Subject: Internal tape backup drive for our office servers

Hello,

We build small servers and need an internal tape drive for nightly backups, 20,000 a year. It takes the 8 mm helical-scan data cartridge: 95 wide, 62.5 long, 15 mm thick, hubs 45 mm apart.

It goes into a 5.25-inch half-height bay to SFF-8551: 146 wide, 41.3 mm high, with a front of 149.2 x 42.6 mm. Side and bottom M3 holes follow that standard. Our screws enter up to 4 mm and are tightened to 0.5 N·m. Behind the front we have 230 mm before the plugs. Please stay below 1.2 kg without cartridge. Data comes by 40-pin ATA cable, power by the usual four-pin disk plug, 5 V and 12 V, at most 12 W. The bay air reaches 40 °C and the drive gets no fan of its own. Hard disks in the same frame shake it.

The user pushes the cartridge in, and the drive takes it and has the tape ready within 5 s. On eject it must stand out at least 8 mm. Four separate states must be readable from the front. Everything written must be read back in the same pass. Offices are dusty, so the mouth should close itself, and the heads should stay clean between service visits. We expect 30,000 loads in its life. If the electronics die, our technician must get the tape out with an ordinary screwdriver, without opening the drive.

We aim at a factory cost below 150 euros. The maker would be a normal firm for small electromechanical equipment, with machining, plastics, casting, sheet metal, extrusion, sintering, plating and board assembly in house or nearby, and catalogue suppliers for the rest.

Regards,
Purchasing, server products

# The design

Heights are measured from the lower edge of the front; the body runs from 0.7 to 41.9 mm. "Rear" is toward the plugs.

## What the bay leaves us

1. **Height is the hard limit.** The cartridge takes 15 mm of 41.2. Below it must lie reel motors and threading levers, and above it a carrier and a cover.
2. **The load cases** are 30,000 loading cycles, 0.5 N·m on each M3 thread, and vibration from the frame. Tape forces are only a few newtons, so position matters more than strength.

## Getting the cartridge over its own guides

3. **The cartridge goes in high and sinks.** The tape guides must stand behind the tape, inside the cartridge mouth. Their heads reach 21.9 and the seated cartridge's floor is at 10. A lift of 12.6 brings that floor to 22.6, which clears them by 0.7.
   - Alternative: keep the cartridge level and raise the transport. The drum and its motor reach about 33; 12.6 more makes 46, through the cover at 41.3.
4. **Slanted slots do the lowering.** Four carrier pins run in L-shaped slots of two fixed frames and in 45-degree slots of two sliders. A slider stroke of about 38.7 gives 26 mm of level run and then the drop.
5. **Springs load, the motor ejects.** Two pull springs draw the sliders rearward with 2.8 + 3.0 = 5.8 N at the end. At 45 degrees, friction aside, that is also the force pressing the cartridge on its four pins, against a cartridge weight of 0.7 N. The slots run 0.4 mm further than needed, so the pins set the height.

## One motor for loading and threading

6. **One motor and one cam** work the loader, threading arms, pinch roller and cleaner. Separate motors would each need a driver, gearing and sensors, and software to keep them from colliding. The cost aim settles it, and the cam fixes the sequence mechanically.
7. **Worm, then spur gears:** 38 x 70/14 = 190:1. The worm's lead angle is atan(1.885 / (π x 6.6)) = 5.2 degrees, so the teeth alone hold it without current only while their friction coefficient exceeds 0.091 x cos 20° = 0.085. Greased and shaken, that isn't sure: it has to be tested, and a brake added if the worm creeps.
8. **A cross-head screw in the worm's end** faces a 5 mm hole in the right wall. This is the release without power.

## Wrapping the tape

9. **Two sleds on arc-shaped rails** carry the guides round the drum. Two crossing arms under the deck push them, each by its own spring, so each sled seats in its own V regardless of the other. The left one arrives with 9.1 N x 13.5 / 99 = 1.2 N.
10. **The guides are adjustable.** Each axle screws into its sled, is set with a reference tape and is then locked. This avoids holding tight heights through deck, sled and stop.
11. **The pinch roller** is rubber on brass. Its spring pulls 2.6 N; the line to the capstan leans, so the contact force is 2.6 / 0.86 = 3.0 N. The roller sits on a 2 mm long journal and can align itself.

## A drum that reads what it writes

12. **Four heads at 90 degrees**, two writing and two reading, on a 44 mm upper drum. With the tape half round the drum, written tracks can be read in the same pass.
13. **The drum leans 8 degrees**, and the fixed lower drum has a helical ledge for the tape's edge: atan(8.1 / (π x 44)) = 3.35 degrees. Leaning posts on the sleds turn the tape level again.
14. **A foam wheel** is nudged against the drum by the passing crank at each load and eject, so cleaning needs no extra drive.

## Deck, case and front

15. **The deck is 1.2 mm galvanised steel** with flanges, riveted pins and extruded threads. A die-cast deck would be stiffer, but its seats need machining. The cost aim decides for sheet.
16. **The deck floats on four rubber grommets** in a 1.0 mm steel chassis, against the shaking frame. A wire earths it.
17. **Bay threads are extruded collars**, 2.1 mm long: four turns of M3. The bottom holes lie too near the bend for this, so four nuts are welded on the floor.
18. **Cover and bezel need no screws.** The 0.6 mm cover slides 3 mm into bayonet hooks and locks; the bezel snaps on. Vents let the host's air through.
19. **The front** has a sprung flap, four lenses of three shapes and an eject button on a moulded spring arm. The 96.4 x 16 mouth leaves 0.7 mm each side of the cartridge; the reel tables stand 45 mm apart, like its hubs.

## How the pieces are made at 20,000 a year

- **Progressive or compound dies:** chassis, nuts, cover, deck, shield, bridge, carrier, arms, pinch slide. Each has one thickness; bends need reliefs.
- **Spring strip, stamped:** hold-down plate, its leaves bent further than they sit.
- **Injection moulding:** PC-ABS for bezel, flap, button and frames; glass-filled PBT for sliders; PC for lenses; acetal for rails, stops and cam. These need even walls and draft.
- **Gears:** nylon worm wheel against acetal worm and cam gear, so that unlike plastics run together.
- **Die casting:** zinc base and sleds; aluminium drums, whose running faces are then turned in one chucking.
- **Cold heading:** posts and pins, most of them riveted in place.
- **Turning:** worm, rollers, bush and spacers.
- **Bought:** motors, 683 bearings, heads, rotary transformer, sensors, lamps, connectors, screws, clips.

## Order of assembly

1. Build the drum: base, lower drum, shaft, then the rotor with heads and bearings, preload washer and stator.
2. Join carrier, frames, sliders and bridge into the loader.
3. Rivet posts into the deck; add pinch slide, arms, motors, reel tables, sleds, rails, stops and guides.
4. Fit drum, cleaner, cam and loader; then time the gears, fit the motor with its worm and hook the springs.
5. Fit main board and shield in the chassis, then lower the deck in 46 mm ahead of its place, slide it rearward and screw it through its grommets.
6. Plug in cables; set and lock the guides.
7. Add flap, front with its cable, and cover; test.

## Check against the brief

- **Bay and front:** width of 146, height of 41.3 and front of 149.2 x 42.6 met in nominal size. With 0.1 mm spare in height and none in width, the folds' tolerances must be settled before the dies are ordered. The M3 holes follow SFF-8551: 47.4 and 126.6 behind the front, 10 and 21.8 up the sides, 139.7 apart below. The body is 41.2 high, and the bezel's top lip, which runs 2.5 mm back behind the front, ends at that level with the snap hooks and ribs beside it. A lip as high as the front would stand 41.9 above the underside and miss the bay by 0.6 mm. The hooks are only 0.8 mm thick for this, so their hold has to be tried before the bezel's mould is ordered.
- **Screws entering 4 mm:** to be tested under vibration. At rest they touch nothing, but with the cartridge ejected the left arm stands only 0.6 mm from a bottom screw, and it hangs on the rubber-mounted deck. The grommets' travel must be worked out, and the arm cut back there if it can touch.
- **0.5 N·m:** to be tested. Preload is 0.5 / (0.2 x 0.003) = 830 N on four turns of thread.
- **Length:** met; 206.3 mm behind the front, earth tab included.
- **Mass:** met; 1,130 g less the 69 g cartridge is 1.06 kg.
- **Connections:** met; ATA header and four-pin power header.
- **12 W:** to be tested; estimate 5 V x 1 A + 12 V x 0.4 A = 9.8 W.
- **40 °C without a fan, and vibration:** to be tested.
- **Ready in 5 s:** to be tested. The cam needs 154 motor turns, 1.65 s at 5,600 rpm.
- **Standing out 8 mm:** met; 10 mm.
- **Four states:** provided by four separate lenses, each with its own lamp behind it on the front board; to be tested for stray light.
- **Read back in the same pass:** provided by the head layout; to be tested.
- **Dust and clean heads:** to be tested. The flap leaves 0.3 mm at the sill and the vents have no filter.
- **30,000 loads:** to be tested. Of the pull springs, the pinch spring is stressed most, when released: 8 x 5.5 x 3.4 / (π x 0.4³) = 740 MPa. Its hooks bend at twice that, about 1,490 MPa, so their fatigue must be calculated before release.
- **Release by screwdriver:** to be tested, and slow: 154 turns, with the drive out of the bay. The driver turns anticlockwise, so the screw must sit tighter in the worm than the gears resist. The reels do not turn with it, so the tape comes out as a loose loop. If the screw slips, a cross slot in the worm itself must replace it; a way to wind the loop in from outside must still be added, such as a slotted reel motor shaft reached through a hole in the floor.
- **150 euros:** not costed. One loading motor, a sheet deck with riveted pins and a snap-on case serve it.

Weak spots still open: the worm wheel's teeth are straight, so they touch the worm over a small area; their wear belongs in the life test. There is no tension arm; tape tension depends on the reel motors' control, still to be proven with tape. The earth tab is 6.3 wide but 1.0 thick, where a push-on terminal expects 0.8; the chassis die must coin it to that.

design.py (build123d, millimetres) builds the pieces and their assembly, and ends with product, the parts list, where each made piece names the folder of its shop programs. Its other words: bodies: what moves as one, the first standing still; joins: how the copies of a body hold; joints: a tree, each at 0 in the pose drawn; stops: copies that meet at the end of a range; couples: gears, screws, belts and cables; followers: pushed along until they touch; springs: their two ends; cables: drawn only; order: each copy with the way it comes from, and how far; show: about six seconds of the product at work; stands: false if it is held, hung or bolted down; mounted: what a wall, door or bench holds; part_of: the larger machine; limbs: a latch, tab or flap that bends as part of its piece; yearly: how many are made in a year; spec: the ratings, loads, sizes and flows of such a product; turn: leaves its place by turning; aside: pushed off its place meanwhile; tools: tool points with their payload. Part 1 of 3:

FILE: design.py
"""Half-height 8 mm helical-scan tape drive, with a cartridge loaded and threaded."""

from math import acos, asin, atan2, cos, degrees, hypot, pi, radians, sin, sqrt, tan

from build123d import *


CUT, KEEP = Mode.SUBTRACT, Mode.INTERSECT
SIDES = (-1, 1)
X, Y, Z = Vector(1, 0, 0), Vector(0, 1, 0), Vector(0, 0, 1)
STEEL, ACETAL, WIRE, CASE = "galvanised steel DX51D", "acetal (POM)", "cold-heading steel C10C", "PC-ABS V0"

# Case: 5.25-inch half-height form, SFF-8551
BEZEL_W, BEZEL_H, BEZEL_D, FACE_T, RIM_T = 149.2, 42.6, 5.3, 1.8, 1.5
SIDE, BOTTOM, TOP, BACK = 73, 0.7, 41.9, BEZEL_D + 203
CHASSIS_T, COVER_T, SHIELD_T = 1.0, 0.6, 0.8
SEAM, REAR_FACE = 36.4, BACK - 0.7
BAY_X, BAY_Y, BAY_Z, COLLAR_H = 69.85, (52.7, 131.9), (10.7, 22.5), 1.1  # bottom and side M3 holes of SFF-8551
BOTTOM_HOLES = [(s * BAY_X, y) for s in SIDES for y in BAY_Y]
COVER_FRONT, COVER_NOTCH = 7.2, (66, 13)
COVER_HOOKS, COVER_SLIDE, LOCK_Y, LOCK_H, GUIDE_TABS = (67, 150), 3, 196, 0.6, (30.5, 188)
RECESSES, RECESS_H = ((34.5, 97, 26), (86.5, 128, 70)), 0.25  # middle, width, length
VENT_PITCH, VENT_FIRST = 11.25, (39.2, 186.2)
EARTH_X, EARTH_Z, EARTH_W = 49, 9.6, 6.3  # earth tab, 6.3 wide; as thick as the sheet, not coined to a terminal's 0.8
CATCH_Y, CATCH_Z, TOP_TAB_Y, TOP_TAB_Z, HOOK_T, HOOK_H = 12, 13, 11, 40.1, 0.8, 0.45  # the top hooks end level with the cover

# Front
MOUTH_W, MOUTH_H, MOUTH_Z = 96.4, 16, 30.2
HINGE, HINGE_D, PIVOT_END, FLAP_T, FLAP_W = (3.2, 39.1), 1.8, 56.5, 1.35, 97.4  # hinge
FLAP_DROP = HINGE[1] - (MOUTH_Z - MOUTH_H / 2 + 0.3)
FINGER_X, FINGER_L, FINGER_LEAN = 51.5, 4.4, 15
COIL_R, COIL_WIRE, COIL_PITCH, COIL_X, COIL_TURN, COIL_LEGS, HOOK_R = 1.2, 0.25, 0.3, -54.1, 6 * 360 + 118, (3.7, 2.1), 0.6
LAMP_X, LAMP_Z = (-48, -40.3, -32.6, 46.8), 6.7
BUTTON, BUTTON_SIDE, BUTTON_ROOT = (61.6, 9.6), 10.2, 33
FRONT_BOARD_Y, FRONT_SCREWS, BOARD_T = 5.6, ((-24, 13), (39, 13)), 1.6

# Main board and rear connectors
BOARD_Z, BOARD_FRONT, BOARD_BACK = 10.7, 135, 205.5
BOARD_TOP = BOARD_Z + BOARD_T
SHIELD_SCREWS, BOARD_SCREW, SHIELD_RISE = ((-56, 153), (-56, 180), (28, 181)), (64, 188), 2.4
SHIELD_FOOT, SHIELD_HOLE = 7, 3.4
SHIELD_TOP, LEAD_TAPE = BOARD_TOP + SHIELD_RISE + SHIELD_T, (-25, 163)
DATA_X, POWER_X, JUMPER_X, SERVICE_X, PLUG_FACE = 13.5, -52, -26.5, 58, 206.4
POWER_PINS = [(POWER_X + 5.08 * (k - 1.5), PLUG_FACE - 13.7) for k in range(4)]
SOCKETS = {"loader": -65.5, "drum": -57, "sensors": -45.2, "front": -33, "capstan": -22.8, "reels": -12}
SOCKET_Y, FRONT_SOCKET, HEAD_SOCKET = 138.8, (-12, 13.4), (21, 154.2)

# Deck
DECK_Z, DECK_T, DECK_TOP, DECK_X, DECK_BACK, FLANGE_LEG = 6.2, 1.2, 7.4, 58.7, 145, 2.4
DECK_SCREWS = ((-38, 12.8), (38, 12.8), (-48.5, 128), (64, 170))
MOUNT_HOLE, MOUNT_Z, MOUNT_H = 5.6, BOTTOM + CHASSIS_T + 1.5, 5.4  # the deck floats on four rubber grommets
DECK_COLLAR, COLLAR_ROOM, END_PLAY = 0.7, (3.6, 0.9), 0.25
CLIPS = {3: (2.3, 6, 0.6), 2: (1.5, 4, 0.4)}  # shaft: groove, outside and thickness of its DIN 6799 clip
ARM_Z, ARM_T, SLIDE_T = {-1: 4.15, 1: 2.7}, {-1: 1.2, 1: 1.0}, 1.0
LEFT_ARM_TOP = ARM_Z[-1] + ARM_T[-1]
BUSH_TOP, BUSH_TAIL, BUSH_BORE, BUSH_RIM, SHOE_R = 11.3, 4.6, 3.06, 0.3, 70  # a bush and a shoe under the deck keep the left arm level against the cam
WAVE_H = DECK_Z - BUSH_RIM - LEFT_ARM_TOP  # a wave washer takes up each arm's end play

# Cartridge: 8 mm data cartridge, as seated
CART_W, CART_L, CART_H, CART_Y, SEAT = 95, 62.5, 15, 16, 10
NOSE = CART_Y + CART_L - 1.7
LID_PIVOT, LID_OPEN = (CART_Y + CART_L - 8, SEAT + 10), 66.9
REELS, DATUMS = [(s * 22.5, 39) for s in SIDES], [(s * 41, 21) for s in SIDES]
HEIGHT_PINS, REEL_D = [(s * 43.5, 65) for s in SIDES], 43
RELEASE, PROTECT_HOLE = (0, 26), (31, 22)  # way to its reel lock, and its write-protect hole
STOPS = {-1: NOSE - 6, 1: NOSE}  # the carrier's left stop enters the groove of the lid's lock, and keeps a cartridge out that comes the wrong way
TAPE_LAMP, END_SENSOR = (0, 49.5), 65.8  # the lamp shines through the clear leader at either end of the tape on a sensor in each frame
TAPE_Z, TAPE_W = SEAT + 7, 8

# Loader
LIFT, RUN, OVERRUN, OVERSINK = 12.6, 26, 0.6, 0.4  # the datums stop the cartridge before the slots end
NOSE_SENSOR = (CART_Y + CART_L - RUN - 1, 33)  # sees a cartridge that is pushed home
STROKE = LIFT + RUN
CARRIER_X, CARRIER_T, CARRIER_PINS, PIN_Z = 48.2, 0.6, (52, 73), 13.5
HOLD_Y, HOLD_Z, HOLD_T = (47.5, 64.5), SEAT + CART_H + 0.9, 0.4
LEAF_Y, LEAF_ROOT, LEAF_L, LEAF_W, LEAF_ANGLE, SKI_L = 60.5, 29, 14, 3.5, 5.5, 8.5
HOLD_RIBS = ((0, 52.6, 86, 2.4), (-12.5, 58, 12, 3.4), (12.5, 58, 12, 3.4))  # middle, length, width
FRAME_X, FRAME_T, SLIDER_X, SLIDER_W, SLIDER_T = 49.5, 1.8, 53.8, 6, 2
SLIDER_Y, FOOT_Y, SLOT_W = (47.3, 92), (53.6, 92.6), 3.2
SLIDER_PLAY, GUIDE_Y = {-1: 0.5, 1: 0.1}, (87, 94.5)  # only the driven slider is guided closely, between its frame and a tab of the deck
FRAME_SCREWS = (FOOT_Y[0] - STROKE - OVERRUN - 2.4, FOOT_Y[1] + OVERSINK + 2.4)
PILOT_D, FRAME_BOSS_H = 1.7, 7  # for 2.2 mm tapping screws
BRIDGE_Y, BRIDGE_Z, BRIDGE_T = (78.5, 92.5), 39.4, 0.8
BRIDGE_SCREWS, BRIDGE_SCREW_Z, GUARD_PEGS = {-1: (70.5, 86), 1: (52, 86)}, 33.5, [(s * 4.5, 84.5) for s in SIDES]
OPENER_PIVOT, OPENER_NOSE, OPENER_TIP, OPENER_T = (28, 16), (47.6, 22), (2.8, 34.8), 1.9

# Gear train: single-start worm, module 0.6; teeth, cam, slots and slides are greased
MODULE, WHEEL_TEETH, PINION_TEETH, GEAR_TEETH, WORM_PD, PINION_SHIFT = 0.6, 38, 14, 70, 6.6, 0.4
RATIO = WHEEL_TEETH * GEAR_TEETH / PINION_TEETH
CAM, WHEEL_BEARING = Vector(48.5, 121), 74
WHEEL = CAM + X.rotate(Axis.Z, WHEEL_BEARING) * (MODULE * (GEAR_TEETH + PINION_TEETH) / 2 + 0.1)
GEAR_Z, GEAR_TOP, WHEEL_Z, WHEEL_TOP, TIMING_HOLE = 21, 25.8, 26.3, 30.3, (6, 3.7)
WORM_Y, WORM_Z, WORM_L = WHEEL.Y + (MODULE * WHEEL_TEETH + WORM_PD) / 2 + 0.1, (WHEEL_Z + WHEEL_TOP) / 2, 16
WORM_LEAD, WORM_D, WORM_ROOT, WORM_FLOOR, WORM_BORE = pi * MODULE, WORM_PD + 2 * MODULE, WORM_PD - 2.4 * MODULE, 0.5, 1.95
WORM_CHAMFER = 1.4
MOTOR_FACE, MOTOR_PITCH = 43, 17  # 370-size motor
CRANK_R, CRANK_D, CRANK_AT, CAM_LOW, CAM_HIGH, CAM_RISE = 20, 4, 215, 8.2, 16.6, (13, 138)
CAM_TURN = CRANK_AT + degrees(acos((FRAME_X + FRAME_T + CRANK_D / 2 - CAM.X) / CRANK_R))  # until the crank pin meets the right frame
CAM_Z, CRANK_Z, TAIL_Z, CAM_STEP = 9.5, 12.3, 14.6, 18.5
SENSOR_R, SENSOR_AT, WINDOW_AT = 13, 307, 239  # the cam sensor sees the lobe's edge when threaded and a window when ejected

# Head drum; heights along its axis from the plane of the heads
DRUM, DRUM_D, TILT = (-9, 106), 44, 8
DRUM_AT = Location((*DRUM, TAPE_Z), (0, -TILT, 0))
DRUM_FOOT, DRUM_SEAT, DRUM_WEB, DRUM_H = -7.7, -5, -3.2, 9
LEDGE_W, LEDGE_ARC, LEDGE_LEAD = 0.4, (175, 378), 8.1
LEDGE_TOP = -TAPE_W / 2 + LEDGE_LEAD * (270 - LEDGE_ARC[0]) / 360
DRUM_SCREWS, BASE_SCREWS, BASE_PEG, HEAD_LEADS = ((15, 0), (0, 15), (0, -15)), ((4, -24.6), (6.4, 24)), (11, -11), (10.6, 10.6)
BEARING_Z, HEAD_W, HEAD_H, HEAD_R, DRUM_GAP = (0.8, 6), 4, 0.8, 15.2, 0.15
TRIM_R, SHAFT_D, PRELOAD_H = 18.8, 2.995, 1  # the inner rings slide on the shaft, and a wave spring preloads them
SPIGOT_D, SKIRT_D, SHAFT_SEAT, SHOULDER_D = 8, 39, 2.975, 4.2
SHAFT_WAY, BEARING_SEAT, HUB_D, RIM_D, RIM_FLOOR = 6, 6.99, 12, 40, 3

# Threading: each sled runs on an arc round the drum
TRACK_R, TRACK_OFFSET, TRACK_Y, TRACK_END, TRACK_SWEEP = 57, 26.5, 102, 23, 60
RAIL_H, RAIL_LIP, RAIL_SEAT, STOP_SCREW, STOP_FOOT, SCREW_SEAT = 2, 1.2, 1.5, 7.4, 1.8, 1.8
STOP_KEY = (5, 4.8)  # lies in a pocket of the rail
PIN_SEAT, POST_SEAT = 1.98, 1.48
ROLLER_L, ROLLER_PLAY, FLANGE_D, FLANGE_T = TAPE_W, 0.08, 4.2, 0.8
AXLE_HEAD, AXLE_HEAD_H, AXLE_SLOT = TAPE_Z + TAPE_W / 2, 0.9, (0.6, 0.45)
ROLLER_Z = AXLE_HEAD - ROLLER_PLAY - ROLLER_L
AXLE_D, AXLE_THREAD, AXLE_STEP, AXLE_TIP = 2.1, 1.6, 10, 6.2  # each guide is screwed to the height of a reference tape, and locked
SLANT_GAP, SLANT_LEAN, SLANT_BEARING = 3.85, 9.8, 139  # each slant post turns the tape from the drum's helix level and upright
SLED_TOP, CONE_D, CONE_H, PILOT_Z, TAP_Z = 10.8, 4.6, 0.7, AXLE_STEP - 0.6, AXLE_TIP - 0.8
PIVOTS, ARM_SWING, FINGER_W = {-1: Vector(63.5, 137), 1: Vector(-55, 104)}, {-1: 29.5, 1: 45}, {-1: 3.6, 1: 4.3}
KEEL_Z = {-1: ARM_Z[1] + ARM_T[1] + 0.3, 1: ARM_Z[1]}  # the left sled passes over the right arm
FOLLOWER_ARM, PUSH_R, KEEL_D, DRIVE_PIN, SLIDE_END = 16, 82, 3.6, 7.8, 134.6
CAPSTAN, CAPSTAN_D, CAPSTAN_EARS, EAR_T = (33.8, 88), 3, 57, (1.1, 1.8)  # ears of reel and capstan motor
PINCH_X, PINCH_D, PINCH_STROKE, SLIDE_X, SLIDE_STUDS, SLIDE_Z = 31, 8, 12.5, 41.5, (85.5, 112), DECK_TOP + 0.05
PINCH = (PINCH_X, CAPSTAN[1] - sqrt(((PINCH_D + CAPSTAN_D) / 2) ** 2 - (CAPSTAN[0] - PINCH_X) ** 2))
CLEANER, CLEANER_WHEEL, CLEANER_TAIL, CLEANER_Z, CLEANER_T = (19, 139), (1.3, 131.5), (39.4, 140.5), 12.4, 1.8
SLEEVE_L, SLEEVE_RELIEF, JOURNAL = 6.6, 2.9, (2.4, 2)  # the pinch roller bears on a short journal at mid-height, and so lays itself flat on the capstan
PINCH_SEAT, PINCH_CLIP, CLEANER_CLIP = SLIDE_Z + SLIDE_T, TAPE_Z + SLEEVE_L / 2 + END_PLAY, CLEANER_Z + CLEANER_T + END_PLAY
CLEANING_WHEEL = (9.6, 3.1, 6)  # outside, bore, height

# Pull springs, all along y: x, z, moving end, fixed end, wire, outside diameter, coils, free length
SPRINGS = {"Loader": (64.7, 10.2, 50.3, 101.3, 0.6, 6.6, 37, 33.6), "Left loader": (-63, 11.2, 50.3, 128, 0.5, 6, 52, 36.5),
           "Left arm": (50, 4, 145, 190, 0.55, 3.9, 42, 29.3), "Right arm": (-65, 4, 100, 30, 0.55, 3.9, 66, 42.5),
           "Pinch": (28.7, 9.6, 117, DECK_BACK + DECK_T, 0.4, 3.8, 28, 18),
           "Cleaner": (6, 13.3, 137, DECK_BACK + DECK_T, 0.25, 3, 10, 7.7)}
SLIDER_SPRINGS = {-1: "Left loader", 1: "Loader"}


def polar(r, angle, about=(0, 0)):
    return Vector(about) + X.rotate(Axis.Z, angle) * r


def on_track(side, angle=TRACK_END, r=TRACK_R):
    """A point of the left (-1) or right (1) sled's arc."""
    return Vector(DRUM[0] + side * (r * cos(radians(angle)) - TRACK_OFFSET), TRACK_Y + r * sin(radians(angle)))


SLEDS = {s: on_track(s) for s in SIDES}
DRIVE_PINS = {s: on_track(s, TRACK_END - DRIVE_PIN) for s in SIDES}
REACH = {s: SLEDS[s] - PIVOTS[s] for s in SIDES}  # each arm's finger lies against its sled's keel
ARM_AT = {s: degrees(atan2(REACH[s].Y, REACH[s].X) - s * asin((KEEL_D + FINGER_W[s]) / 2 / REACH[s].length)) for s in SIDES}
FOLLOWER, PUSHER = polar(FOLLOWER_ARM, -90 - ARM_SWING[-1] / 2, PIVOTS[-1]), polar(PUSH_R, ARM_AT[-1], PIVOTS[-1])
SHOE = polar(SHOE_R, ARM_AT[-1], PIVOTS[-1])
RAIL_SWEEP = TRACK_SWEEP + DRIVE_PIN - 2
TRACK_MID = TRACK_END - RAIL_SWEEP / 2
RAIL_HOLE_R, RAIL_HOLE_AT = hypot(TRACK_R, STOP_SCREW), RAIL_SWEEP / 2 + degrees(atan2(STOP_SCREW, TRACK_R))
RAIL_SCREWS = {(s, end): on_track(s, TRACK_MID + end * RAIL_HOLE_AT, RAIL_HOLE_R) for s in SIDES for end in SIDES}
EAR_SCREWS = [polar(14 * s, a, p) for p, a in ((CAPSTAN, CAPSTAN_EARS), (REELS[0], 90), (REELS[1], 90)) for s in SIDES]
CLEANER_PEG = Vector(CLEANER) + (-9, -2.5)
PEG_HOLE = CLEANER_PEG + Z.cross(CLEANER_PEG - CLEANER).normalized() * 0.64  # the spring holds the peg against one side of it
SENSORS = (PROTECT_HOLE, polar(SENSOR_R, SENSOR_AT, CAM), (-PROTECT_HOLE[0], PROTECT_HOLE[1]))  # write protection, cam, cartridge seated
LEAD_HOLE = (55, 101)  # for the right end sensor's leads


# ---------------------------------------------------------------- sketch and feature helpers

def at_x(x):
    return Plane.YZ.offset(x)


def at_y(y):
    return Plane.XZ.offset(-y)


def at_z(z):
    return Plane.XY.offset(z)


def rect(u0, u1, v0, v1, r=0, mode=Mode.ADD):
    with Locations(((u0 + u1) / 2, (v0 + v1) / 2)):
        size = abs(u1 - u0), abs(v1 - v0)
        RectangleRounded(*size, r, mode=mode) if r else Rectangle(*size, mode=mode)


def outline(*points, r=0, mode=Mode.ADD):
    face = Face(Wire.make_polygon(points))
    face = face if face.normal_at().Z > 0 else Face(Wire.make_polygon(points[::-1]))
    add(face.fillet_2d(r, face.vertices()) if r else face, mode=mode)


def discs(d, *centres, mode=Mode.ADD):
    with Locations(*centres):
        Circle(d / 2, mode=mode)


def holes(d, *centres):
    discs(d, *centres, mode=CUT)


def slot(w, *points, mode=Mode.ADD):
    for a, b in zip(points, points[1:]):
        SlotCenterPoint((Vector(a) + Vector(b)) / 2, b, w, mode=mode)


def arc_slot(w, centre, r, start, sweep, mode=CUT):
    SlotArc(Edge.make_three_point_arc(*[polar(r, start + k * sweep / 2, centre) for k in range(3)]), w, mode=mode)


def sector(r0, r1, half, centre=(0, 0), mode=Mode.ADD):
    outer, inner = (Edge.make_three_point_arc(*[polar(r, k * a, centre) for k in (-1, 0, 1)]) for r, a in ((r1, half), (r0, -half)))
    add(Face(Wire([outer, Edge.make_line(outer @ 1, inner @ 0), inner, Edge.make_line(inner @ 1, outer @ 0)])), mode=mode)


def block(x0, x1, y0, y1, z0, z1, mode=Mode.ADD):
    with Locations(((x0 + x1) / 2, (y0 + y1) / 2, (z0 + z1) / 2)):
        Box(abs(x1 - x0), abs(y1 - y0), abs(z1 - z0), mode=mode)


def rod(d, plane, length, *centres, taper=0, mode=Mode.ADD):
    with BuildSketch(plane) as ends:
        discs(d, *centres or [(0, 0)])
    extrude(ends.sketch, length, taper=taper, mode=mode)


def turned(*profile):
    """A round piece from its (radius, z) outline."""
    with BuildPart() as piece:
        with BuildSketch(Plane.XZ):
            outline(*profile)
        revolve(axis=Axis.Z)
    return piece.part


def ring(outside, inside, length):
    return turned((inside / 2, 0), (outside / 2, 0), (outside / 2, length), (inside / 2, length))


def bend(start, end, out, toward, t, angle=90, leg=0, r=None):
    """Sheet that runs `out` past the edge start-end of its inner face turns `toward` that side, and runs on for `leg`."""
    r, run = r or t, Vector(end) - Vector(start)
    with BuildSketch(Plane(start, out, out.cross(toward))) as section:
        with Locations(Location((0, r), angle / 2 - 90)):
            sector(r, r + t, angle / 2)
        if leg:
            with Locations(Location((0, r), angle)):
                rect(0, leg, -r - t, -r)
    extrude(section.sketch, run.length, dir=run.normalized())


def emboss(top, w, l, r, h, t):
    """A flat w x l is pressed h down from the plane `top`, with walls of 45 degrees."""
    for drop, mode in ((t, Mode.ADD), (0, CUT)):
        with BuildSketch(top.offset(-h - drop)) as floor:
            RectangleRounded(w, l, r) if r < w / 2 else Circle(r)
        extrude(floor.sketch, h, taper=-45, mode=mode)


def teeth(count, gap_at, thinning, shift=0):
    """Involute wheel, 20 degrees, with round roots and a tooth gap toward `gap_at`."""
    pitch_r = MODULE * count / 2
    base, tip, root = pitch_r * cos(radians(20)), pitch_r + (1 + shift) * MODULE, pitch_r - (1.25 - shift) * MODULE
    thickness = MODULE * (pi / 2 + 2 * shift * tan(radians(20))) - thinning

    def half_tooth(r):
        roll = acos(min(1, base / r))
        return degrees(thickness / 2 / pitch_r + tan(radians(20)) - radians(20) - tan(roll) + roll)

    edges = []
    for k in range(count):
        middle = gap_at + 360 * (k + 0.5) / count
        rise, fall = ([polar(r, middle + s * half_tooth(r)) for r in (root + MODULE / 4, pitch_r + shift * MODULE, tip)] for s in SIDES)
        edges += [Edge.make_three_point_arc(*rise), Edge.make_line(rise[2], fall[2]), Edge.make_three_point_arc(*fall[::-1]),
                  Edge.make_three_point_arc(fall[0], polar(root, middle + 180 / count), rise[0].rotate(Axis.Z, 360 / count))]
    add(Face(Wire(edges)))


# ---------------------------------------------------------------- case

def bay_holes():
    """The planes, on the inner faces, of the eight tapped collars in the walls."""
    return [Plane((s * (SIDE - CHASSIS_T), y, z), z_dir=(-s, 0, 0)) for s in SIDES for y in BAY_Y for z in BAY_Z]


def collar(plane):
    rod(3 + CHASSIS_T, plane, COLLAR_H)
    rod(3, plane.offset(-CHASSIS_T), CHASSIS_T + COLLAR_H, mode=CUT)


def make_floor_nut(forms=True):
    with BuildPart() as nut:
        with BuildSketch():
            RectangleRounded(14, 6.2, 1)
        extrude(amount=CHASSIS_T)
        if forms:
            collar(at_z(CHASSIS_T))
    return nut.part

def make_chassis(forms=True):
    t, end = CHASSIS_T, REAR_FACE - 2 * CHASSIS_T
    edge, foot, floor, wall = SIDE - 2 * t, BOTTOM + 2 * t, BOTTOM + t, SIDE - t
    with BuildPart() as chassis:
        with BuildSketch(at_z(BOTTOM)):
            rect(-edge, edge, BEZEL_D, 193.5)
            rect(-69, edge, 193, end)
            for x, y in BOTTOM_HOLES:
                slot(3.4, (x, y), (1.1 * x, y), mode=CUT)
            holes(4.2, *DECK_SCREWS, *SHIELD_SCREWS, BOARD_SCREW)
        extrude(amount=t)
        for s, last in ((-1, 193.5), (1, end - 1.5)):
            windows = [(29, 47.5, 12.5, 22.5)] + [(84, 102, 7, 17)] * (s < 0)
            with BuildSketch(at_x(s * wall)):
                outline((BEZEL_D, foot), (last, foot), (last, 11.2), (end, 11.2), (end, SEAM), (COVER_NOTCH[1] - 0.5, SEAM),
                        (TOP_TAB_Y, SEAM), (TOP_TAB_Y, TOP_TAB_Z - t), (BEZEL_D, TOP_TAB_Z - t))
                for y in COVER_HOOKS:  # bayonet slots for the cover
                    rect(y - 4.5, y + COVER_SLIDE + 0.3, SEAM - 6.2, SEAM + 1, 0.5, CUT)
                    rect(y - 7.3, y, SEAM - 6.2, SEAM - 2.8, 0.5, CUT)
                outline((LOCK_Y - 3.2, SEAM), (LOCK_Y - 1, SEAM - LOCK_H - 0.2), (LOCK_Y + 1.1, SEAM - LOCK_H - 0.2), (LOCK_Y + 1.1, SEAM), mode=CUT)
                for y in GUIDE_TABS:
                    rect(y - 3.2, y + 3.2, SEAM - 4.5, SEAM + 1, mode=CUT)
                    rect(y - 2, y + 2, SEAM - 5, SEAM - 3.6)
                for y in BAY_Y:
                    rect(y - 8, y + 8, 0, 4.2, 0.6, CUT)
                    for z in BAY_Z:
                        arc_slot(1.1, (y, z), 4.2, -100, 230)
                for y0, y1, z0, z1 in windows:
                    rect(y0, y1, z0, z1, 0.5, CUT)
                    rect(y1 - 1, y1 + 1, z0 + 1.2, z1 - 3.8)
                rect(CATCH_Y, CATCH_Y + 2.6, CATCH_Z - 2.25, CATCH_Z + 2.25, mode=CUT)
                rect(162, 172, 8.6, 12, 0.5, CUT)
                rect(191, 198, 21, 24, 0.5, CUT)
                rows = {6: (0, 1, 2, 6, 7), 11: (0, 6, 7), 16: (0, 1, 6, 7), 21: range(8), 26: (6, 7)}
                holes(2.6, *[(144 + 5.6 * k, z) for z, columns in rows.items() for k in columns])
                if s > 0:  # a screwdriver reaches the drive screw, to free a cartridge without power
                    holes(5, (WORM_Y, WORM_Z))
            extrude(amount=s * t)
            for y0, y1 in ((BEZEL_D, BAY_Y[0] - 8), (BAY_Y[0] + 8, BAY_Y[1] - 8), (BAY_Y[1] + 8, last)):
                bend((s * edge, y0, floor), (s * edge, y1, floor), X * s, Z, t)
            bend((s * wall, BEZEL_D, TOP_TAB_Z - t), (s * wall, TOP_TAB_Y, TOP_TAB_Z - t), Z, X * -s, t, leg=4)
            for y in GUIDE_TABS:
                bend((s * wall, y - 2, SEAM - 3.6), (s * wall, y + 2, SEAM - 3.6), Z, X * -s, t, angle=12, leg=5.5)
            for y0, y1, z0, z1 in windows:
                bend((s * wall, y1 - 1, z0 + 1.2), (s * wall, y1 - 1, z1 - 3.8), -Y, X * -s, t, angle=30, leg=10)
        with BuildSketch(at_y(REAR_FACE)):
            rect(-69, edge, foot, 28.6)
            rect(-34.4, 68, 11.6, 21.8, 0.5, CUT)
            rect(POWER_X - 13.4, POWER_X + 13.4, 4.3, 13.4, 0.5, CUT)
            rect(-17.6, -6, 4.3, 7, 0.5, CUT)
            rect(EARTH_X - 4.35, EARTH_X + 4.35, EARTH_Z - 1.5, 13, mode=CUT)
            rect(EARTH_X - EARTH_W / 2, EARTH_X + EARTH_W / 2, EARTH_Z - 2, EARTH_Z)
            holes(2.5, *[(x, 6) for x in (66.5, 61.2, 55.9, 33)])
        extrude(amount=t)
        bend((-69, end, floor), (edge, end, floor), Y, Z, t)
        for y, z, out, toward, leg in ((REAR_FACE, EARTH_Z, Z, Y, t), (REAR_FACE + 2 * t, EARTH_Z + t, Y, -Z, 5.5)):
            bend((EARTH_X - EARTH_W / 2, y, z), (EARTH_X + EARTH_W / 2, y, z), out, toward, t, leg=leg)
        for plane in bay_holes() if forms else []:
            collar(plane)
    return chassis.part


def make_cover(forms=True):
    t, (notch_x, notch_y) = COVER_T, COVER_NOTCH
    edge, end, under, lip = SIDE - 2 * t, BACK - 2 * t, TOP - t, SEAM + 0.1
    with BuildPart() as cover:
        with BuildSketch(at_z(under)):
            rect(-edge, edge, notch_y, end)
            rect(-notch_x, notch_x, COVER_FRONT, notch_y + 2, 0.6)
            rect(-44.8, 44.8, 0, COVER_FRONT + 0.8, 0.3, CUT)
            for s in SIDES:
                slot(2, (s * 55, 15.2), (s * 55, 20.8), mode=CUT)
            x, y = VENT_FIRST
            with Locations(*[(x - VENT_PITCH * (k + row % 2 / 2), y - VENT_PITCH * row / 2) for row in range(10) for k in range(9 - row % 2)]):
                SlotOverall(5, 2.8, rotation=90, mode=CUT)
            rect(-14.4, -8, 101.5, 108.5, 0.4, CUT)
        extrude(amount=t)
        for s in SIDES:
            with BuildSketch(at_x(s * (SIDE - t))):
                rect(notch_y, end - 1, lip, under - t)
                for y in COVER_HOOKS:
                    outline((y - 4.2, lip), (y - 4.2, SEAM - 2.9), (y - 7, SEAM - 2.9), (y - 7, SEAM - 5.9), (y, SEAM - 5.9), (y, lip))
                outline((LOCK_Y - 3, lip), (LOCK_Y - 1, SEAM - LOCK_H), (LOCK_Y + 1, SEAM - LOCK_H), (LOCK_Y + 1, lip))
            extrude(amount=s * t)
            bend((s * edge, notch_y, under), (s * edge, end - 1, under), X * s, -Z, t)
        with BuildSketch(at_y(BACK)):
            rect(-edge + 1, edge - 1, 25.3, under - t)
            rect(-52, 52, 20, 29.3, 0.6, CUT)
        extrude(amount=t)
        for x0, x1 in ((-edge + 1, -52), (-32, -15.3), (-8.5, 32), (52, edge - 1)):
            bend((x0, end, under), (x1, end, under), Y, -Z, t)
        for y, w, l in RECESSES if forms else []:
            emboss(Plane((0, y, TOP)), w, l, 1, RECESS_H, t)
        if forms:
            block(-14.4, -8, 101.5, 108.5, under - 1, TOP, CUT)
    return cover.part


def make_shield(forms=True):
    t, top = SHIELD_T, SHIELD_TOP
    with BuildPart() as shield:
        with BuildSketch(at_z(top - t)):
            outline((-65, 143), (-3, 143), (-3, 149), (40, 149), (40, 190), (-65, 190), r=2)
            rect(HEAD_SOCKET[0] - 7, HEAD_SOCKET[0] + 7, 140, HEAD_SOCKET[1] + 1, 1, CUT)  # frees the latch of the heads' socket
        extrude(amount=t)
        for p in SHIELD_SCREWS if forms else []:
            emboss(Plane((*p, top)), SHIELD_FOOT, SHIELD_FOOT, SHIELD_FOOT / 2, SHIELD_RISE, t)
            rod(SHIELD_HOLE, at_z(BOARD_TOP), t, p, mode=CUT)
    return shield.part


# ---------------------------------------------------------------- front

def lamp_shapes(grow):
    left, bar, right, dot = LAMP_X
    for x, turn in ((left, 180), (right, 0)):
        with Locations((x, LAMP_Z)):
            RegularPolygon(2.4 + 2 * grow, 3, rotation=turn)
    rect(bar - 1.15 - grow, bar + 1.15 + grow, LAMP_Z - 2.1 - grow, LAMP_Z + 2.1 + grow)
    discs(4.5 + 2 * grow, (dot, LAMP_Z))


def diamond(side):
    with Locations(BUTTON):
        RectangleRounded(side, side, 0.4, rotation=45)


def make_bezel():
    (hinge_y, hinge_z), arm, inner = HINGE, SIDE - CHASSIS_T - 0.1, at_y(FACE_T)
    with BuildPart() as bezel:
        with BuildSketch(at_y(BEZEL_D)):
            rect(-BEZEL_W / 2, BEZEL_W / 2, 0, BEZEL_H, 0.8)
        extrude(amount=BEZEL_D, taper=1)
        fillet(bezel.faces().sort_by(Axis.Y)[0].edges(), 0.5)
        with BuildSketch(at_y(BEZEL_D)):
            rect(RIM_T - BEZEL_W / 2, BEZEL_W / 2 - RIM_T, RIM_T, BEZEL_H - RIM_T)
        extrude(amount=BEZEL_D - FACE_T, taper=1, mode=CUT)
        for y, w, h in ((0, 101.6, 18), (1.1, MOUTH_W, MOUTH_H)):  # lead-in for the 8 mm cartridge
            with BuildSketch(at_y(y)):
                rect(-w / 2, w / 2, MOUTH_Z - h / 2, MOUTH_Z + h / 2)
        loft(mode=CUT)
        with BuildSketch(inner):
            rect(-MOUTH_W / 2, MOUTH_W / 2, MOUTH_Z - MOUTH_H / 2, MOUTH_Z + MOUTH_H / 2)
            lamp_shapes(0.15)
            diamond(BUTTON_SIDE + 0.6)
        extrude(amount=FACE_T, mode=CUT)
        block(-44.5, 44.5, BEZEL_D, COVER_FRONT + 0.6, BEZEL_H - RIM_T, TOP)  # behind the front, nothing stands above the cover
        rod(4.2, inner, FACE_T - FRONT_BOARD_Y, *FRONT_SCREWS, taper=1)
        rod(1.45, at_y(FRONT_BOARD_Y), 4.1, *FRONT_SCREWS, mode=CUT)
        rod(2.5, inner, -2.4, (BUTTON[0], BUTTON_ROOT))
        with BuildSketch(inner):  # walls between the lamps
            with Locations(*[((a + b) / 2, LAMP_Z) for a, b in zip(LAMP_X, LAMP_X[1:3])]):
                Rectangle(1, 6.2)
        extrude(amount=FACE_T + 0.2 - FRONT_BOARD_Y, taper=0.6)
        sill = MOUTH_Z - MOUTH_H / 2
        for x in (-44, -20, 20, 44):  # ramps that lift an outgoing cartridge over the sill
            with BuildSketch(at_x(x)):
                outline((FACE_T, sill), (FACE_T + 2.8, sill - 1.5), (FACE_T + 2.8, sill - 2.3), (FACE_T, sill - 2.4))
            extrude(amount=0.5, both=True)
        for s in SIDES:
            block(s * 44.5, s * 66.5, BEZEL_D, COVER_FRONT - 0.4, BEZEL_H - RIM_T, TOP)
            with BuildSketch(inner):  # a tongue that lies on the floor, and the roots of the barbed arms
                rect(s * 25, s * 35, 1, BOTTOM + CHASSIS_T + 1.15)
                rect(s * 66.3, s * 70.9, TOP_TAB_Z + 0.4, BEZEL_H - 1)
                rect(s * (arm - 0.5), s * (BEZEL_W / 2 - 1), CATCH_Z - 2.3, CATCH_Z + 2.3)
            extrude(amount=FACE_T - BEZEL_D, taper=0.6)
            block(s * 25.5, s * 34.5, BEZEL_D, BEZEL_D + 1.5, BOTTOM + CHASSIS_T + 0.05, BOTTOM + CHASSIS_T + 1.05)
            with BuildSketch(inner):  # flap bearings
                rect(s * (FRAME_X - 0.2), s * (FRAME_X + 1.8), hinge_z - 2.4, BEZEL_H - 1)
            extrude(amount=FACE_T - hinge_y - HINGE_D / 2)
            with BuildSketch(at_x(s * (FRAME_X - 0.2))):
                slot(HINGE_D + 0.2, HINGE, (hinge_y + 2, hinge_z))
            extrude(amount=s * 2, mode=CUT)
            with BuildSketch(inner):  # shuts the spring in on the pivot
                rect(s * (PIVOT_END + 0.4), s * (PIVOT_END + 1.6), hinge_z - 2, BEZEL_H - 1)
            extrude(amount=FACE_T - hinge_y - 1.4, taper=0.6)
            hook = TOP_TAB_Z + CHASSIS_T
            with BuildSketch(inner):
                rect(s * 66.3, s * 71.9, hook, hook + HOOK_T)
            extrude(amount=FACE_T - COVER_NOTCH[1] + 0.4, taper=0.6)
            with BuildSketch(at_x(s * 66.6)):
                outline((TOP_TAB_Y + 0.1, hook + 0.3), (TOP_TAB_Y + 0.1, hook - HOOK_H), (TOP_TAB_Y + 0.3, hook - HOOK_H), (TOP_TAB_Y + 1.5, hook + 0.3))
            extrude(amount=s * 4)
            with BuildSketch(inner):
                rect(s * (arm - 1.1), s * (arm + 0.1), CATCH_Z - 2.4, CATCH_Z + 2.4)
            extrude(amount=FACE_T - CATCH_Y - 2.5, taper=0.6)
            with BuildSketch(at_z(CATCH_Z - 2.1)):
                outline((s * (arm - 0.4), CATCH_Y + 0.1), (s * (arm + 0.7), CATCH_Y + 0.1), (s * (arm + 0.7), CATCH_Y + 0.6), (s * (arm - 0.4), CATCH_Y + 2.5))
            extrude(amount=4.2)
    return bezel.part


def make_flap():
    """About its hinge."""
    with BuildPart() as flap:
        block(-FLAP_W / 2, FLAP_W / 2, -FLAP_T, 0, -FLAP_DROP, 0)
        rod(2 * FLAP_T, at_x(-FLAP_W / 2), FLAP_W)
        rod(HINGE_D, at_x(-PIVOT_END), 2 * PIVOT_END)
        for s in SIDES:
            block(s * 42.6, s * 44, -FLAP_T, 0.3 - FLAP_T, -13.6, -2.7, CUT)
            with BuildSketch(at_x(s * FINGER_X)):  # the opener lifts the right finger, the spring bears on the left
                slot(1.2, (0, 0), polar(FINGER_L, FINGER_LEAN - 90))
            extrude(amount=s * OPENER_T)
    return flap.part


def flap_spring_path():
    """From the hook behind the flap's finger, round the pivot, to the leg under the bezel's rim."""
    leg = Vector(0, 1, -1.04).normalized()
    first = Vector(COIL_X, 0, 0) + leg.cross(X) * COIL_R
    corner = first + leg * COIL_LEGS[0]
    return corner + X * 2.2, corner, first


def make_flap_spring():
    tip, corner, first = flap_spring_path()
    with BuildPart() as spring:
        with BuildLine():
            FilletPolyline(tip, corner, first, radius=HOOK_R)
        with BuildSketch(at_x(tip.X)):
            discs(COIL_WIRE, (tip.Y, tip.Z))
        sweep()
        length = COIL_PITCH * COIL_TURN / 360
        rod(2 * COIL_R + COIL_WIRE, at_x(COIL_X + COIL_WIRE / 2), -length - COIL_WIRE)
        rod(2 * COIL_R - COIL_WIRE, at_x(COIL_X + COIL_WIRE / 2), -length - COIL_WIRE, mode=CUT)
        last = first.rotate(Axis.X, -COIL_TURN) - X * length
        rod(COIL_WIRE, Plane(last, z_dir=(first - corner).rotate(Axis.X, -COIL_TURN)), COIL_LEGS[1])
    return spring.part


def make_button():
    x, z = BUTTON
    back = FACE_T + 1.1
    with BuildPart() as button:
        with BuildSketch(at_y(FACE_T + 0.1)):
            diamond(BUTTON_SIDE)
        extrude(amount=FACE_T + 0.4, taper=1)
        fillet(button.faces().sort_by(Axis.Y)[0].edges(), 0.25)
        with BuildSketch(at_y(back)):  # flange and spring arm
            diamond(BUTTON_SIDE + 1.4)
            rect(x - 2.5, x + 2.5, z, BUTTON_ROOT)
        extrude(amount=1)
        rod(6, at_y(FACE_T), -2.4, (x, BUTTON_ROOT))
        rod(2.6, at_y(FACE_T), -2.4, (x, BUTTON_ROOT), mode=CUT)
        with BuildSketch(at_y(back)):
            diamond(BUTTON_SIDE - 3)
        extrude(amount=1.6, mode=CUT)
        rod(2.4, at_y(1), 1 - (FRONT_BOARD_Y - 2.5), BUTTON)
    return button.part


def make_light_pipe():
    left, bar, right, dot = LAMP_X
    with BuildPart() as pipe:
        with BuildSketch(at_y(FACE_T)):
            lamp_shapes(0)
        extrude(amount=FACE_T)
        with BuildSketch(at_y(FACE_T)):  # a pad behind each lens, thin ties that carry no light round their corners, and feet on the board
            for x, x0, x1 in ((left, -6, 3), (bar, -3, 3), (right, -3, 6)):
                rect(x + x0, x + x1, LAMP_Z - 3, LAMP_Z + 3, 1)
                rect(x - 0.7, x + 0.7, LAMP_Z, LAMP_Z + 5.6)
            rect(left, right, LAMP_Z + 4.2, LAMP_Z + 5.6)
            rect(right, dot, LAMP_Z - 1.5, LAMP_Z + 1.5)
            rect(dot - 6, dot + 3.5, LAMP_Z - 3, LAMP_Z + 3, 1)
        extrude(amount=-1.5)
        rod(2, at_y(FACE_T + 1.5), FACE_T + 1.5 - FRONT_BOARD_Y, *[(x, LAMP_Z) for x in (left - 4.5, right + 4.5, dot - 4.5)])
    return pipe.part


def make_front_board():
    with BuildPart() as board:
        with BuildSketch():
            rect(-56, 68, 3.2, 16.8, 1)
            holes(2.2, *FRONT_SCREWS)
        extrude(amount=BOARD_T)
    return board.part


def make_main_board():
    with BuildPart() as board:
        with BuildSketch():
            outline((-70, BOARD_FRONT), (-3.5, BOARD_FRONT), (-3.5, 149), (41, 149), (41, 174), (70, 174), (70, BOARD_BACK),
                    (POWER_X + 13.5, BOARD_BACK), (POWER_X + 13.5, 195), (-70, 195), r=1)
            holes(3.2, *SHIELD_SCREWS, BOARD_SCREW)
            holes(1.8, *POWER_PINS)
        extrude(amount=BOARD_T)
    return board.part


# ---------------------------------------------------------------- deck

def spring_hook(name, out, toward):
    """A notched tab of the deck on which the fixed end of a pull spring hangs."""
    x, z, start, y, *_ = SPRINGS[name]
    y -= DECK_T * (y < start)
    face = DECK_TOP if toward.Z > 0 else DECK_Z
    root = y - DECK_T if out.Y > 0 else y + 2 * DECK_T
    bend((x - 2, root, face), (x + 2, root, face), out, toward, DECK_T, leg=abs(z - face) + 0.6)
    rod(1.3, at_y(y), -DECK_T, (x - 2, z + toward.Z * 0.2), (x + 2, z + toward.Z * 0.2), mode=CUT)


def deck_threads():
    """The M2 holes of the deck and the height of their collars; the capstan motor's have none, to leave the pinch slide its way."""
    raised = [*RAIL_SCREWS.values(), *EAR_SCREWS[2:], *[Vector(DRUM) + p for p in BASE_SCREWS]]
    return [(p, DECK_COLLAR) for p in raised] + [(p, 0) for p in EAR_SCREWS[:2]]

def make_deck(forms=True):
    t, root = DECK_T, MOTOR_FACE + 2 * DECK_T
    (loader_x, loader_y), (far_x, far_y), (left_x, left_y), (right_x, right_y) = (SPRINGS[name][0:4:3] for name in ("Loader", "Left loader", "Left arm", "Right arm"))
    with BuildPart() as deck:
        with BuildSketch(at_z(DECK_Z)):
            outline((-DECK_X, 8.5), (DECK_X, 8.5), (DECK_X, loader_y + 3.4), (70, loader_y + 3.4), (70, 175), (root + 1, 175),
                    (root + 1, DECK_BACK - 1), (0, DECK_BACK - 1), (0, 136), (far_x - 3, 136), (far_x - 3, far_y + 3.4), (-DECK_X, far_y + 3.4),
                    (-DECK_X, right_y + 8), (-69, right_y + 8), (-69, right_y + 2.4), (-DECK_X, right_y + 2.4), r=0.8)
            discs(10, *DECK_SCREWS[:2])
            rect(55, 64, FRONT_BOARD_Y + BOARD_T + 0.3, 11, 0.8)  # backs the front board behind the eject switch
            rect(root, root + 2, WORM_Y - 7, WORM_Y + 7)
            for x, y in ((loader_x, loader_y), (far_x, far_y)):
                rect(x - 2, x + 2, y + 2 * t, y + 4)
            rect(left_x - 2, left_x + 2, 174, left_y - t)
            rect(right_x - 2, right_x + 2, right_y + t, right_y + 3)
            for name in ("Pinch", "Cleaner"):
                rect(SPRINGS[name][0] - 2, SPRINGS[name][0] + 2, DECK_BACK - 2, DECK_BACK)
            arc_slot(4, (DRUM[0] - TRACK_OFFSET, TRACK_Y), TRACK_R, TRACK_END + 0.5, -TRACK_SWEEP - DRIVE_PIN)
            arc_slot(4, (DRUM[0] + TRACK_OFFSET, TRACK_Y), TRACK_R, 179.5 - TRACK_END, TRACK_SWEEP + DRIVE_PIN)
            arc_slot(4.6, (DRUM[0] + 1.2, DRUM[1]), 20.7, 108, 144)
            slot(6.6, FOLLOWER - Y * 0.5, FOLLOWER + (20, -0.5), mode=CUT)
            slot(3.8, PINCH, (PINCH_X, PINCH[1] - PINCH_STROKE - 0.5), mode=CUT)
            rect(SLIDE_X - 3.2, SLIDE_X + 3.2, SLIDE_END - PINCH_STROKE - 3.5, SLIDE_END + 0.8, 0.8, CUT)
            holes(7.4, CAPSTAN)
            holes(6.1, *REELS)
            holes(MOUNT_HOLE, *DECK_SCREWS)
            holes(BUSH_TAIL, PIVOTS[-1])
            holes(4, CAM)
            holes(3.4, PEG_HOLE)
            holes(3, WHEEL, CLEANER, RELEASE, TAPE_LAMP, *DATUMS)
            holes(2.6, Vector(DRUM) + BASE_PEG)
            holes(2.4, *[(s * (FRAME_X + 1), y) for s in SIDES for y in FRAME_SCREWS], LEAD_HOLE)
            holes(2.2, PIVOTS[1], *[(SLIDE_X, y) for y in SLIDE_STUDS], *HEIGHT_PINS, *SENSORS)
        extrude(amount=t)
        for p, h in deck_threads() if forms else []:
            rod(2 + t, at_z(DECK_Z), t + h, p)
            rod(2, at_z(DECK_Z), t + h, p, mode=CUT)
        for start, end, out in (((-DECK_X, right_y + 10), (-DECK_X, 90), -X), ((DECK_X, 13), (DECK_X, GUIDE_Y[0] - 2), X), ((-60, 136), (-4, 136), Y)):
            bend((*start, DECK_Z), (*end, DECK_Z), out, -Z, t, leg=FLANGE_LEG)  # stiffening flanges
        bend((DECK_X, GUIDE_Y[0], DECK_TOP), (DECK_X, GUIDE_Y[1], DECK_TOP), X, Z, t, leg=TAIL_Z + 2 - DECK_TOP - t)
        bend((root, WORM_Y - 7, DECK_TOP), (root, WORM_Y + 7, DECK_TOP), -X, Z, t)
        with BuildSketch(at_x(MOTOR_FACE)):  # seat of the 370-size motor, which goes in from behind with its worm
            rect(WORM_Y - 7, WORM_Y + 7, DECK_TOP + t, WORM_Z)
            rect(WORM_Y - 7, WORM_Y + 7, WORM_Z - 4, WORM_Z + 12.2, 3)
            slot(6.5, (WORM_Y, WORM_Z), (WORM_Y + 9, WORM_Z), mode=CUT)
            holes(3.2, *[(WORM_Y, WORM_Z + s * MOTOR_PITCH / 2) for s in SIDES])
        extrude(amount=t)
        for name, out, toward in (("Loader", -Y, Z), ("Left loader", -Y, Z), ("Pinch", Y, Z), ("Cleaner", Y, Z), ("Left arm", Y, -Z), ("Right arm", -Y, -Z)):
            spring_hook(name, out, toward)
    return deck.part


def riveted(d, sheet, upper, blank=False):
    """A post whose tail of diameter d passes a sheet below z = 0 and is spread to a cone under it."""
    r, head_r, head_h = d / 2, 0.7 * d, min(0.45, 0.6 * sheet)
    length = head_h * (1 + head_r / r + (head_r / r) ** 2) / 3 if blank else head_h
    tail = [(0, -sheet - length), (r, -sheet - length)] + ([] if blank else [(head_r, -sheet), (r, -sheet)])
    return turned(*tail, (r, 0), *upper, (0, upper[-1][1]))


def clip_end(d, z):
    """A shaft's end with a clip groove that begins at z."""
    groove, _, t = CLIPS[d]
    return [(d / 2, z), (groove / 2, z), (groove / 2, z + t + 0.05), (d / 2, z + t + 0.05), (d / 2, z + t + 0.45), (d / 2 - 0.3, z + t + 0.75)]


def shoulder(d, h, shaft):
    return [(d / 2, 0), (d / 2, h), (shaft / 2, h)]


POSTS = {  # tail, sheet, outline above the sheet
    "Cam post": (4, DECK_T, shoulder(5.6, 1, 4) + [(1.92, CAM_STEP - DECK_TOP - 1), (1.5, CAM_STEP - DECK_TOP - 0.5)] + clip_end(3, GEAR_TOP + END_PLAY - DECK_TOP)),
    "Wheel post": (3, DECK_T, shoulder(4.5, GEAR_Z - 0.3 - DECK_TOP, 3) + clip_end(3, WHEEL_TOP + END_PLAY - DECK_TOP)),
    "Cleaner post": (3, DECK_T, shoulder(5.5, 1, 3) + clip_end(3, CLEANER_CLIP - DECK_TOP)),
    "Pinch post": (2, SLIDE_T, shoulder(3.6, TAPE_Z - SLEEVE_L / 2 - PINCH_SEAT, JOURNAL[0])
                   + [(JOURNAL[0] / 2, TAPE_Z + JOURNAL[1] / 2 - PINCH_SEAT), (1, TAPE_Z + JOURNAL[1] / 2 + 0.4 - PINCH_SEAT)] + clip_end(2, PINCH_CLIP - PINCH_SEAT)),
    "Height pin": (2.2, DECK_T, [(2, 0), (2, SEAT - DECK_TOP - 0.3), (1.7, SEAT - DECK_TOP)]),
    "Datum pin": (3, DECK_T, shoulder(5, SEAT - DECK_TOP, 3) + [(1.5, 3.8), (0.7, 5)]),
    "Release pin": (3, DECK_T, shoulder(5, 1, 3) + [(1.5, 5), (0.7, 7)]),
    "Follower pin": (3, DECK_T, [(2.5, 0), (2.5, 6.4), (2.2, 6.7)]),
    "Carrier pin": (3, CARRIER_T, shoulder(5, 0.45, 3) + [(1.5, 7), (1.2, 7.3)]),
    "Left pivot": (2.2, ARM_T[-1], shoulder(3, BUSH_TOP - LEFT_ARM_TOP, 5.2) + [(2.6, BUSH_TOP - LEFT_ARM_TOP + 0.65)]),
    "Right pivot": (2.2, DECK_T, shoulder(3, DECK_Z - ARM_Z[1], 6.4) + [(3.2, DECK_Z - ARM_Z[1] + 0.6)]),
    "Pusher pin": (2.2, ARM_T[-1], shoulder(3, ARM_Z[-1] - ARM_Z[1] + 0.1, 5.2) + [(2.6, ARM_Z[-1] - ARM_Z[1] + 0.6)]),
    "Stud": (2.2, DECK_T, shoulder(3, SLIDE_T + 0.2, 5.2) + [(2.6, SLIDE_T + 0.85)]),
}


def make_post(name, blank=False):
    return riveted(*POSTS[name], blank)


def make_spring(name):
    _, _, front, rear, wire, outside, *_ = SPRINGS[name]
    return ring(outside, outside - 2 * wire, abs(rear - front))


# ---------------------------------------------------------------- loader

def make_frame(side):
    """A fixed wall of the loader, with the two L-shaped slots."""
    inner, outer, (front, rear) = side * FRAME_X, side * (FRAME_X + FRAME_T), FRAME_SCREWS
    nose, top = HINGE[0] + HINGE_D / 2 + 0.35, PIN_Z + LIFT
    with BuildPart() as frame:
        with BuildSketch(at_x(inner)):
            outline((front - 2.4, DECK_TOP), (rear + 2.4, DECK_TOP), (rear + 2.4, 20), (90, 33), (26, 33), (19, 40.2), (nose, 40.2),
                    (nose, 37.6), (front - 2.4, 31), r=0.5)
            level = top + (SLOT_W - 3) / 2  # the pins ride on its floor at their full height
            slot(SLOT_W, (CARRIER_PINS[0] - RUN - OVERRUN, level), (CARRIER_PINS[1], level), mode=CUT)
            for y in CARRIER_PINS:
                slot(SLOT_W, (y, level), (y, PIN_Z - OVERSINK), mode=CUT)
            rect(END_SENSOR - 3.05, END_SENSOR + 3.05, TAPE_Z - 2, TAPE_Z + 2, mode=CUT)
            if side > 0:
                holes(2.95, OPENER_PIVOT)
            else:  # this slot is open behind the front pin; the three other pins hold the carrier's place
                outline((CARRIER_PINS[0], PIN_Z - 2), (CARRIER_PINS[0] + 1, PIN_Z - 1.6), (CARRIER_PINS[0] + LIFT + 2.6, top), (CARRIER_PINS[0], top), mode=CUT)
        extrude(amount=side * FRAME_T)
        with BuildSketch(at_x(outer)):  # rails of the slider
            rect(front, rear, DECK_TOP + 1.85, DECK_TOP + 3.2)
            rect(27, 89.5, 31, 32.5)
            rect(rear - 5, rear + 1, TAIL_Z + 2, TAIL_Z + 3.5)
        extrude(amount=side * (SLIDER_X - SLIDER_PLAY[side] - FRAME_X - FRAME_T))
        for y in FRAME_SCREWS:  # screw bosses, which also end the slider's travel
            block(inner - side * 1.4, outer + side * 1.4, y - 2.4, y + 2.4, DECK_TOP, DECK_TOP + FRAME_BOSS_H)
            rod(PILOT_D, at_z(DECK_TOP), FRAME_BOSS_H, (side * (FRAME_X + 1), y), mode=CUT)
        with BuildSketch(at_x(inner)):  # the ledge that lifts the cartridge's lid, with its lead-in
            ledge = SEAT + LIFT - 0.1
            outline((NOSE + 0.3, ledge - 1.8), (NOSE + 8, ledge - 1.8), (NOSE + 8, ledge), (NOSE + 1.5, ledge), (NOSE + 0.3, ledge - 0.7))
        extrude(amount=-side * 4.5, taper=1)
        with BuildSketch(at_z(SEAT + LIFT + 0.5)):  # centres the cartridge before the carrier
            outline((inner, 13.5), (side * (CART_W / 2 + 0.3), 17.5), (side * (CART_W / 2 + 0.3), 19.5), (inner, 19.8))
        extrude(amount=1.5)
        if side > 0:  # the crank pin's stop
            block(inner - 1.2, outer, rear, CAM.Y - CRANK_R + 2, TAIL_Z + 0.2, 20)
        else:  # seat of the sensor
            y, z = NOSE_SENSOR
            block(inner, -SLIDER_X, y - 3.1, y + 3.1, z - 2, z + 2, CUT)
    return frame.part


def hook_seat(side):
    """The groove in a slider's front edge that keeps its spring's hook on the arm."""
    x, z, *_ = SPRINGS[SLIDER_SPRINGS[side]]
    with BuildPart(mode=Mode.PRIVATE) as groove:
        with BuildSketch(at_x(x + side * 0.9)):
            rect(SLIDER_Y[0] - 3, SLIDER_Y[0] + 0.5, z - 1.4, z + 1.4)
        extrude(amount=side * (SLIDER_X - 0.9) - x, taper=-3)
    return groove.part


def make_slider(side):
    """A sliding wall whose slanted slots lower the carrier. Each has its own spring; the crank pushes the right one."""
    (front, rear), inner, outer = SLIDER_Y, side * SLIDER_X, side * (SLIDER_X + SLIDER_T)
    face = CAM.Y + STROKE / 2 - 2 if side > 0 else BOARD_FRONT - 1
    x, z, hook, *_ = SPRINGS[SLIDER_SPRINGS[side]]
    with BuildPart() as slider:
        with BuildSketch(at_x(inner)):
            rect(front, FOOT_Y[1], DECK_TOP, 30)
            rect(front, rear - 1, 29, BRIDGE_Z - 0.9)
            for y in CARRIER_PINS:
                slot(SLOT_W, (y - OVERSINK, PIN_Z - OVERSINK), (y + LIFT + 0.2, PIN_Z + LIFT + 0.2), mode=CUT)
            outline((rear, TAIL_Z), (face, TAIL_Z), (face, TAIL_Z + 5.5), (rear + 8, TAIL_Z + 5.5), (rear, 28))
        extrude(amount=side * SLIDER_T)
        with BuildSketch(at_x(outer)):
            rect(front, front + 1.6, DECK_TOP, BRIDGE_Z - 0.9)
            rect(front, GUIDE_Y[0] - 2, DECK_TOP, DECK_TOP + 1.6)
            rect(front, rear - 1, BRIDGE_Z - 2.5, BRIDGE_Z - 0.9)
            discs(4.8, *[(y, BRIDGE_SCREW_Z) for y in BRIDGE_SCREWS[side]])
            for y in BRIDGE_SCREWS[side]:
                rect(y - 0.8, y + 0.8, BRIDGE_SCREW_Z, BRIDGE_Z - 2)
            rect(rear - 10, face, TAIL_Z, TAIL_Z + 1.6)
        extrude(amount=side * (SLIDER_W - SLIDER_T), taper=1)
        rod(PILOT_D, at_x(inner), side * SLIDER_W, *[(y, BRIDGE_SCREW_Z) for y in BRIDGE_SCREWS[side]], mode=CUT)
        block(inner, side * (FRAME_X + FRAME_T + 0.3), *FOOT_Y, DECK_TOP, DECK_TOP + 1.6)
        with BuildSketch(at_x(outer)):  # the spring's arm
            rect(front, hook + 0.08, z - 1.4, z + 1.2)
        extrude(amount=x + side * 2 - outer, taper=0.6)
        add(hook_seat(side), mode=CUT)
        if side > 0:
            with BuildSketch(at_x(outer)):
                rect(face - 3, face, TAIL_Z, TAIL_Z + 5.5)
            extrude(amount=CAM.X + CRANK_R + 1 - outer, taper=0.6)
            block(inner - 1.1, inner, face - 2, face, TAIL_Z, TAIL_Z + 5.5)  # keeps the crank pin on the face at both ends
            with BuildSketch(at_x(inner)):  # this cam has the flap wide open before the cartridge has risen 3.5
                outline((48.6, 23.3), (48.6, 22.7), (51.7, 20.1), (55.7, 20.1), (58.9, 23.3))
            extrude(amount=FINGER_X + 0.2 - SLIDER_X)
    return slider.part
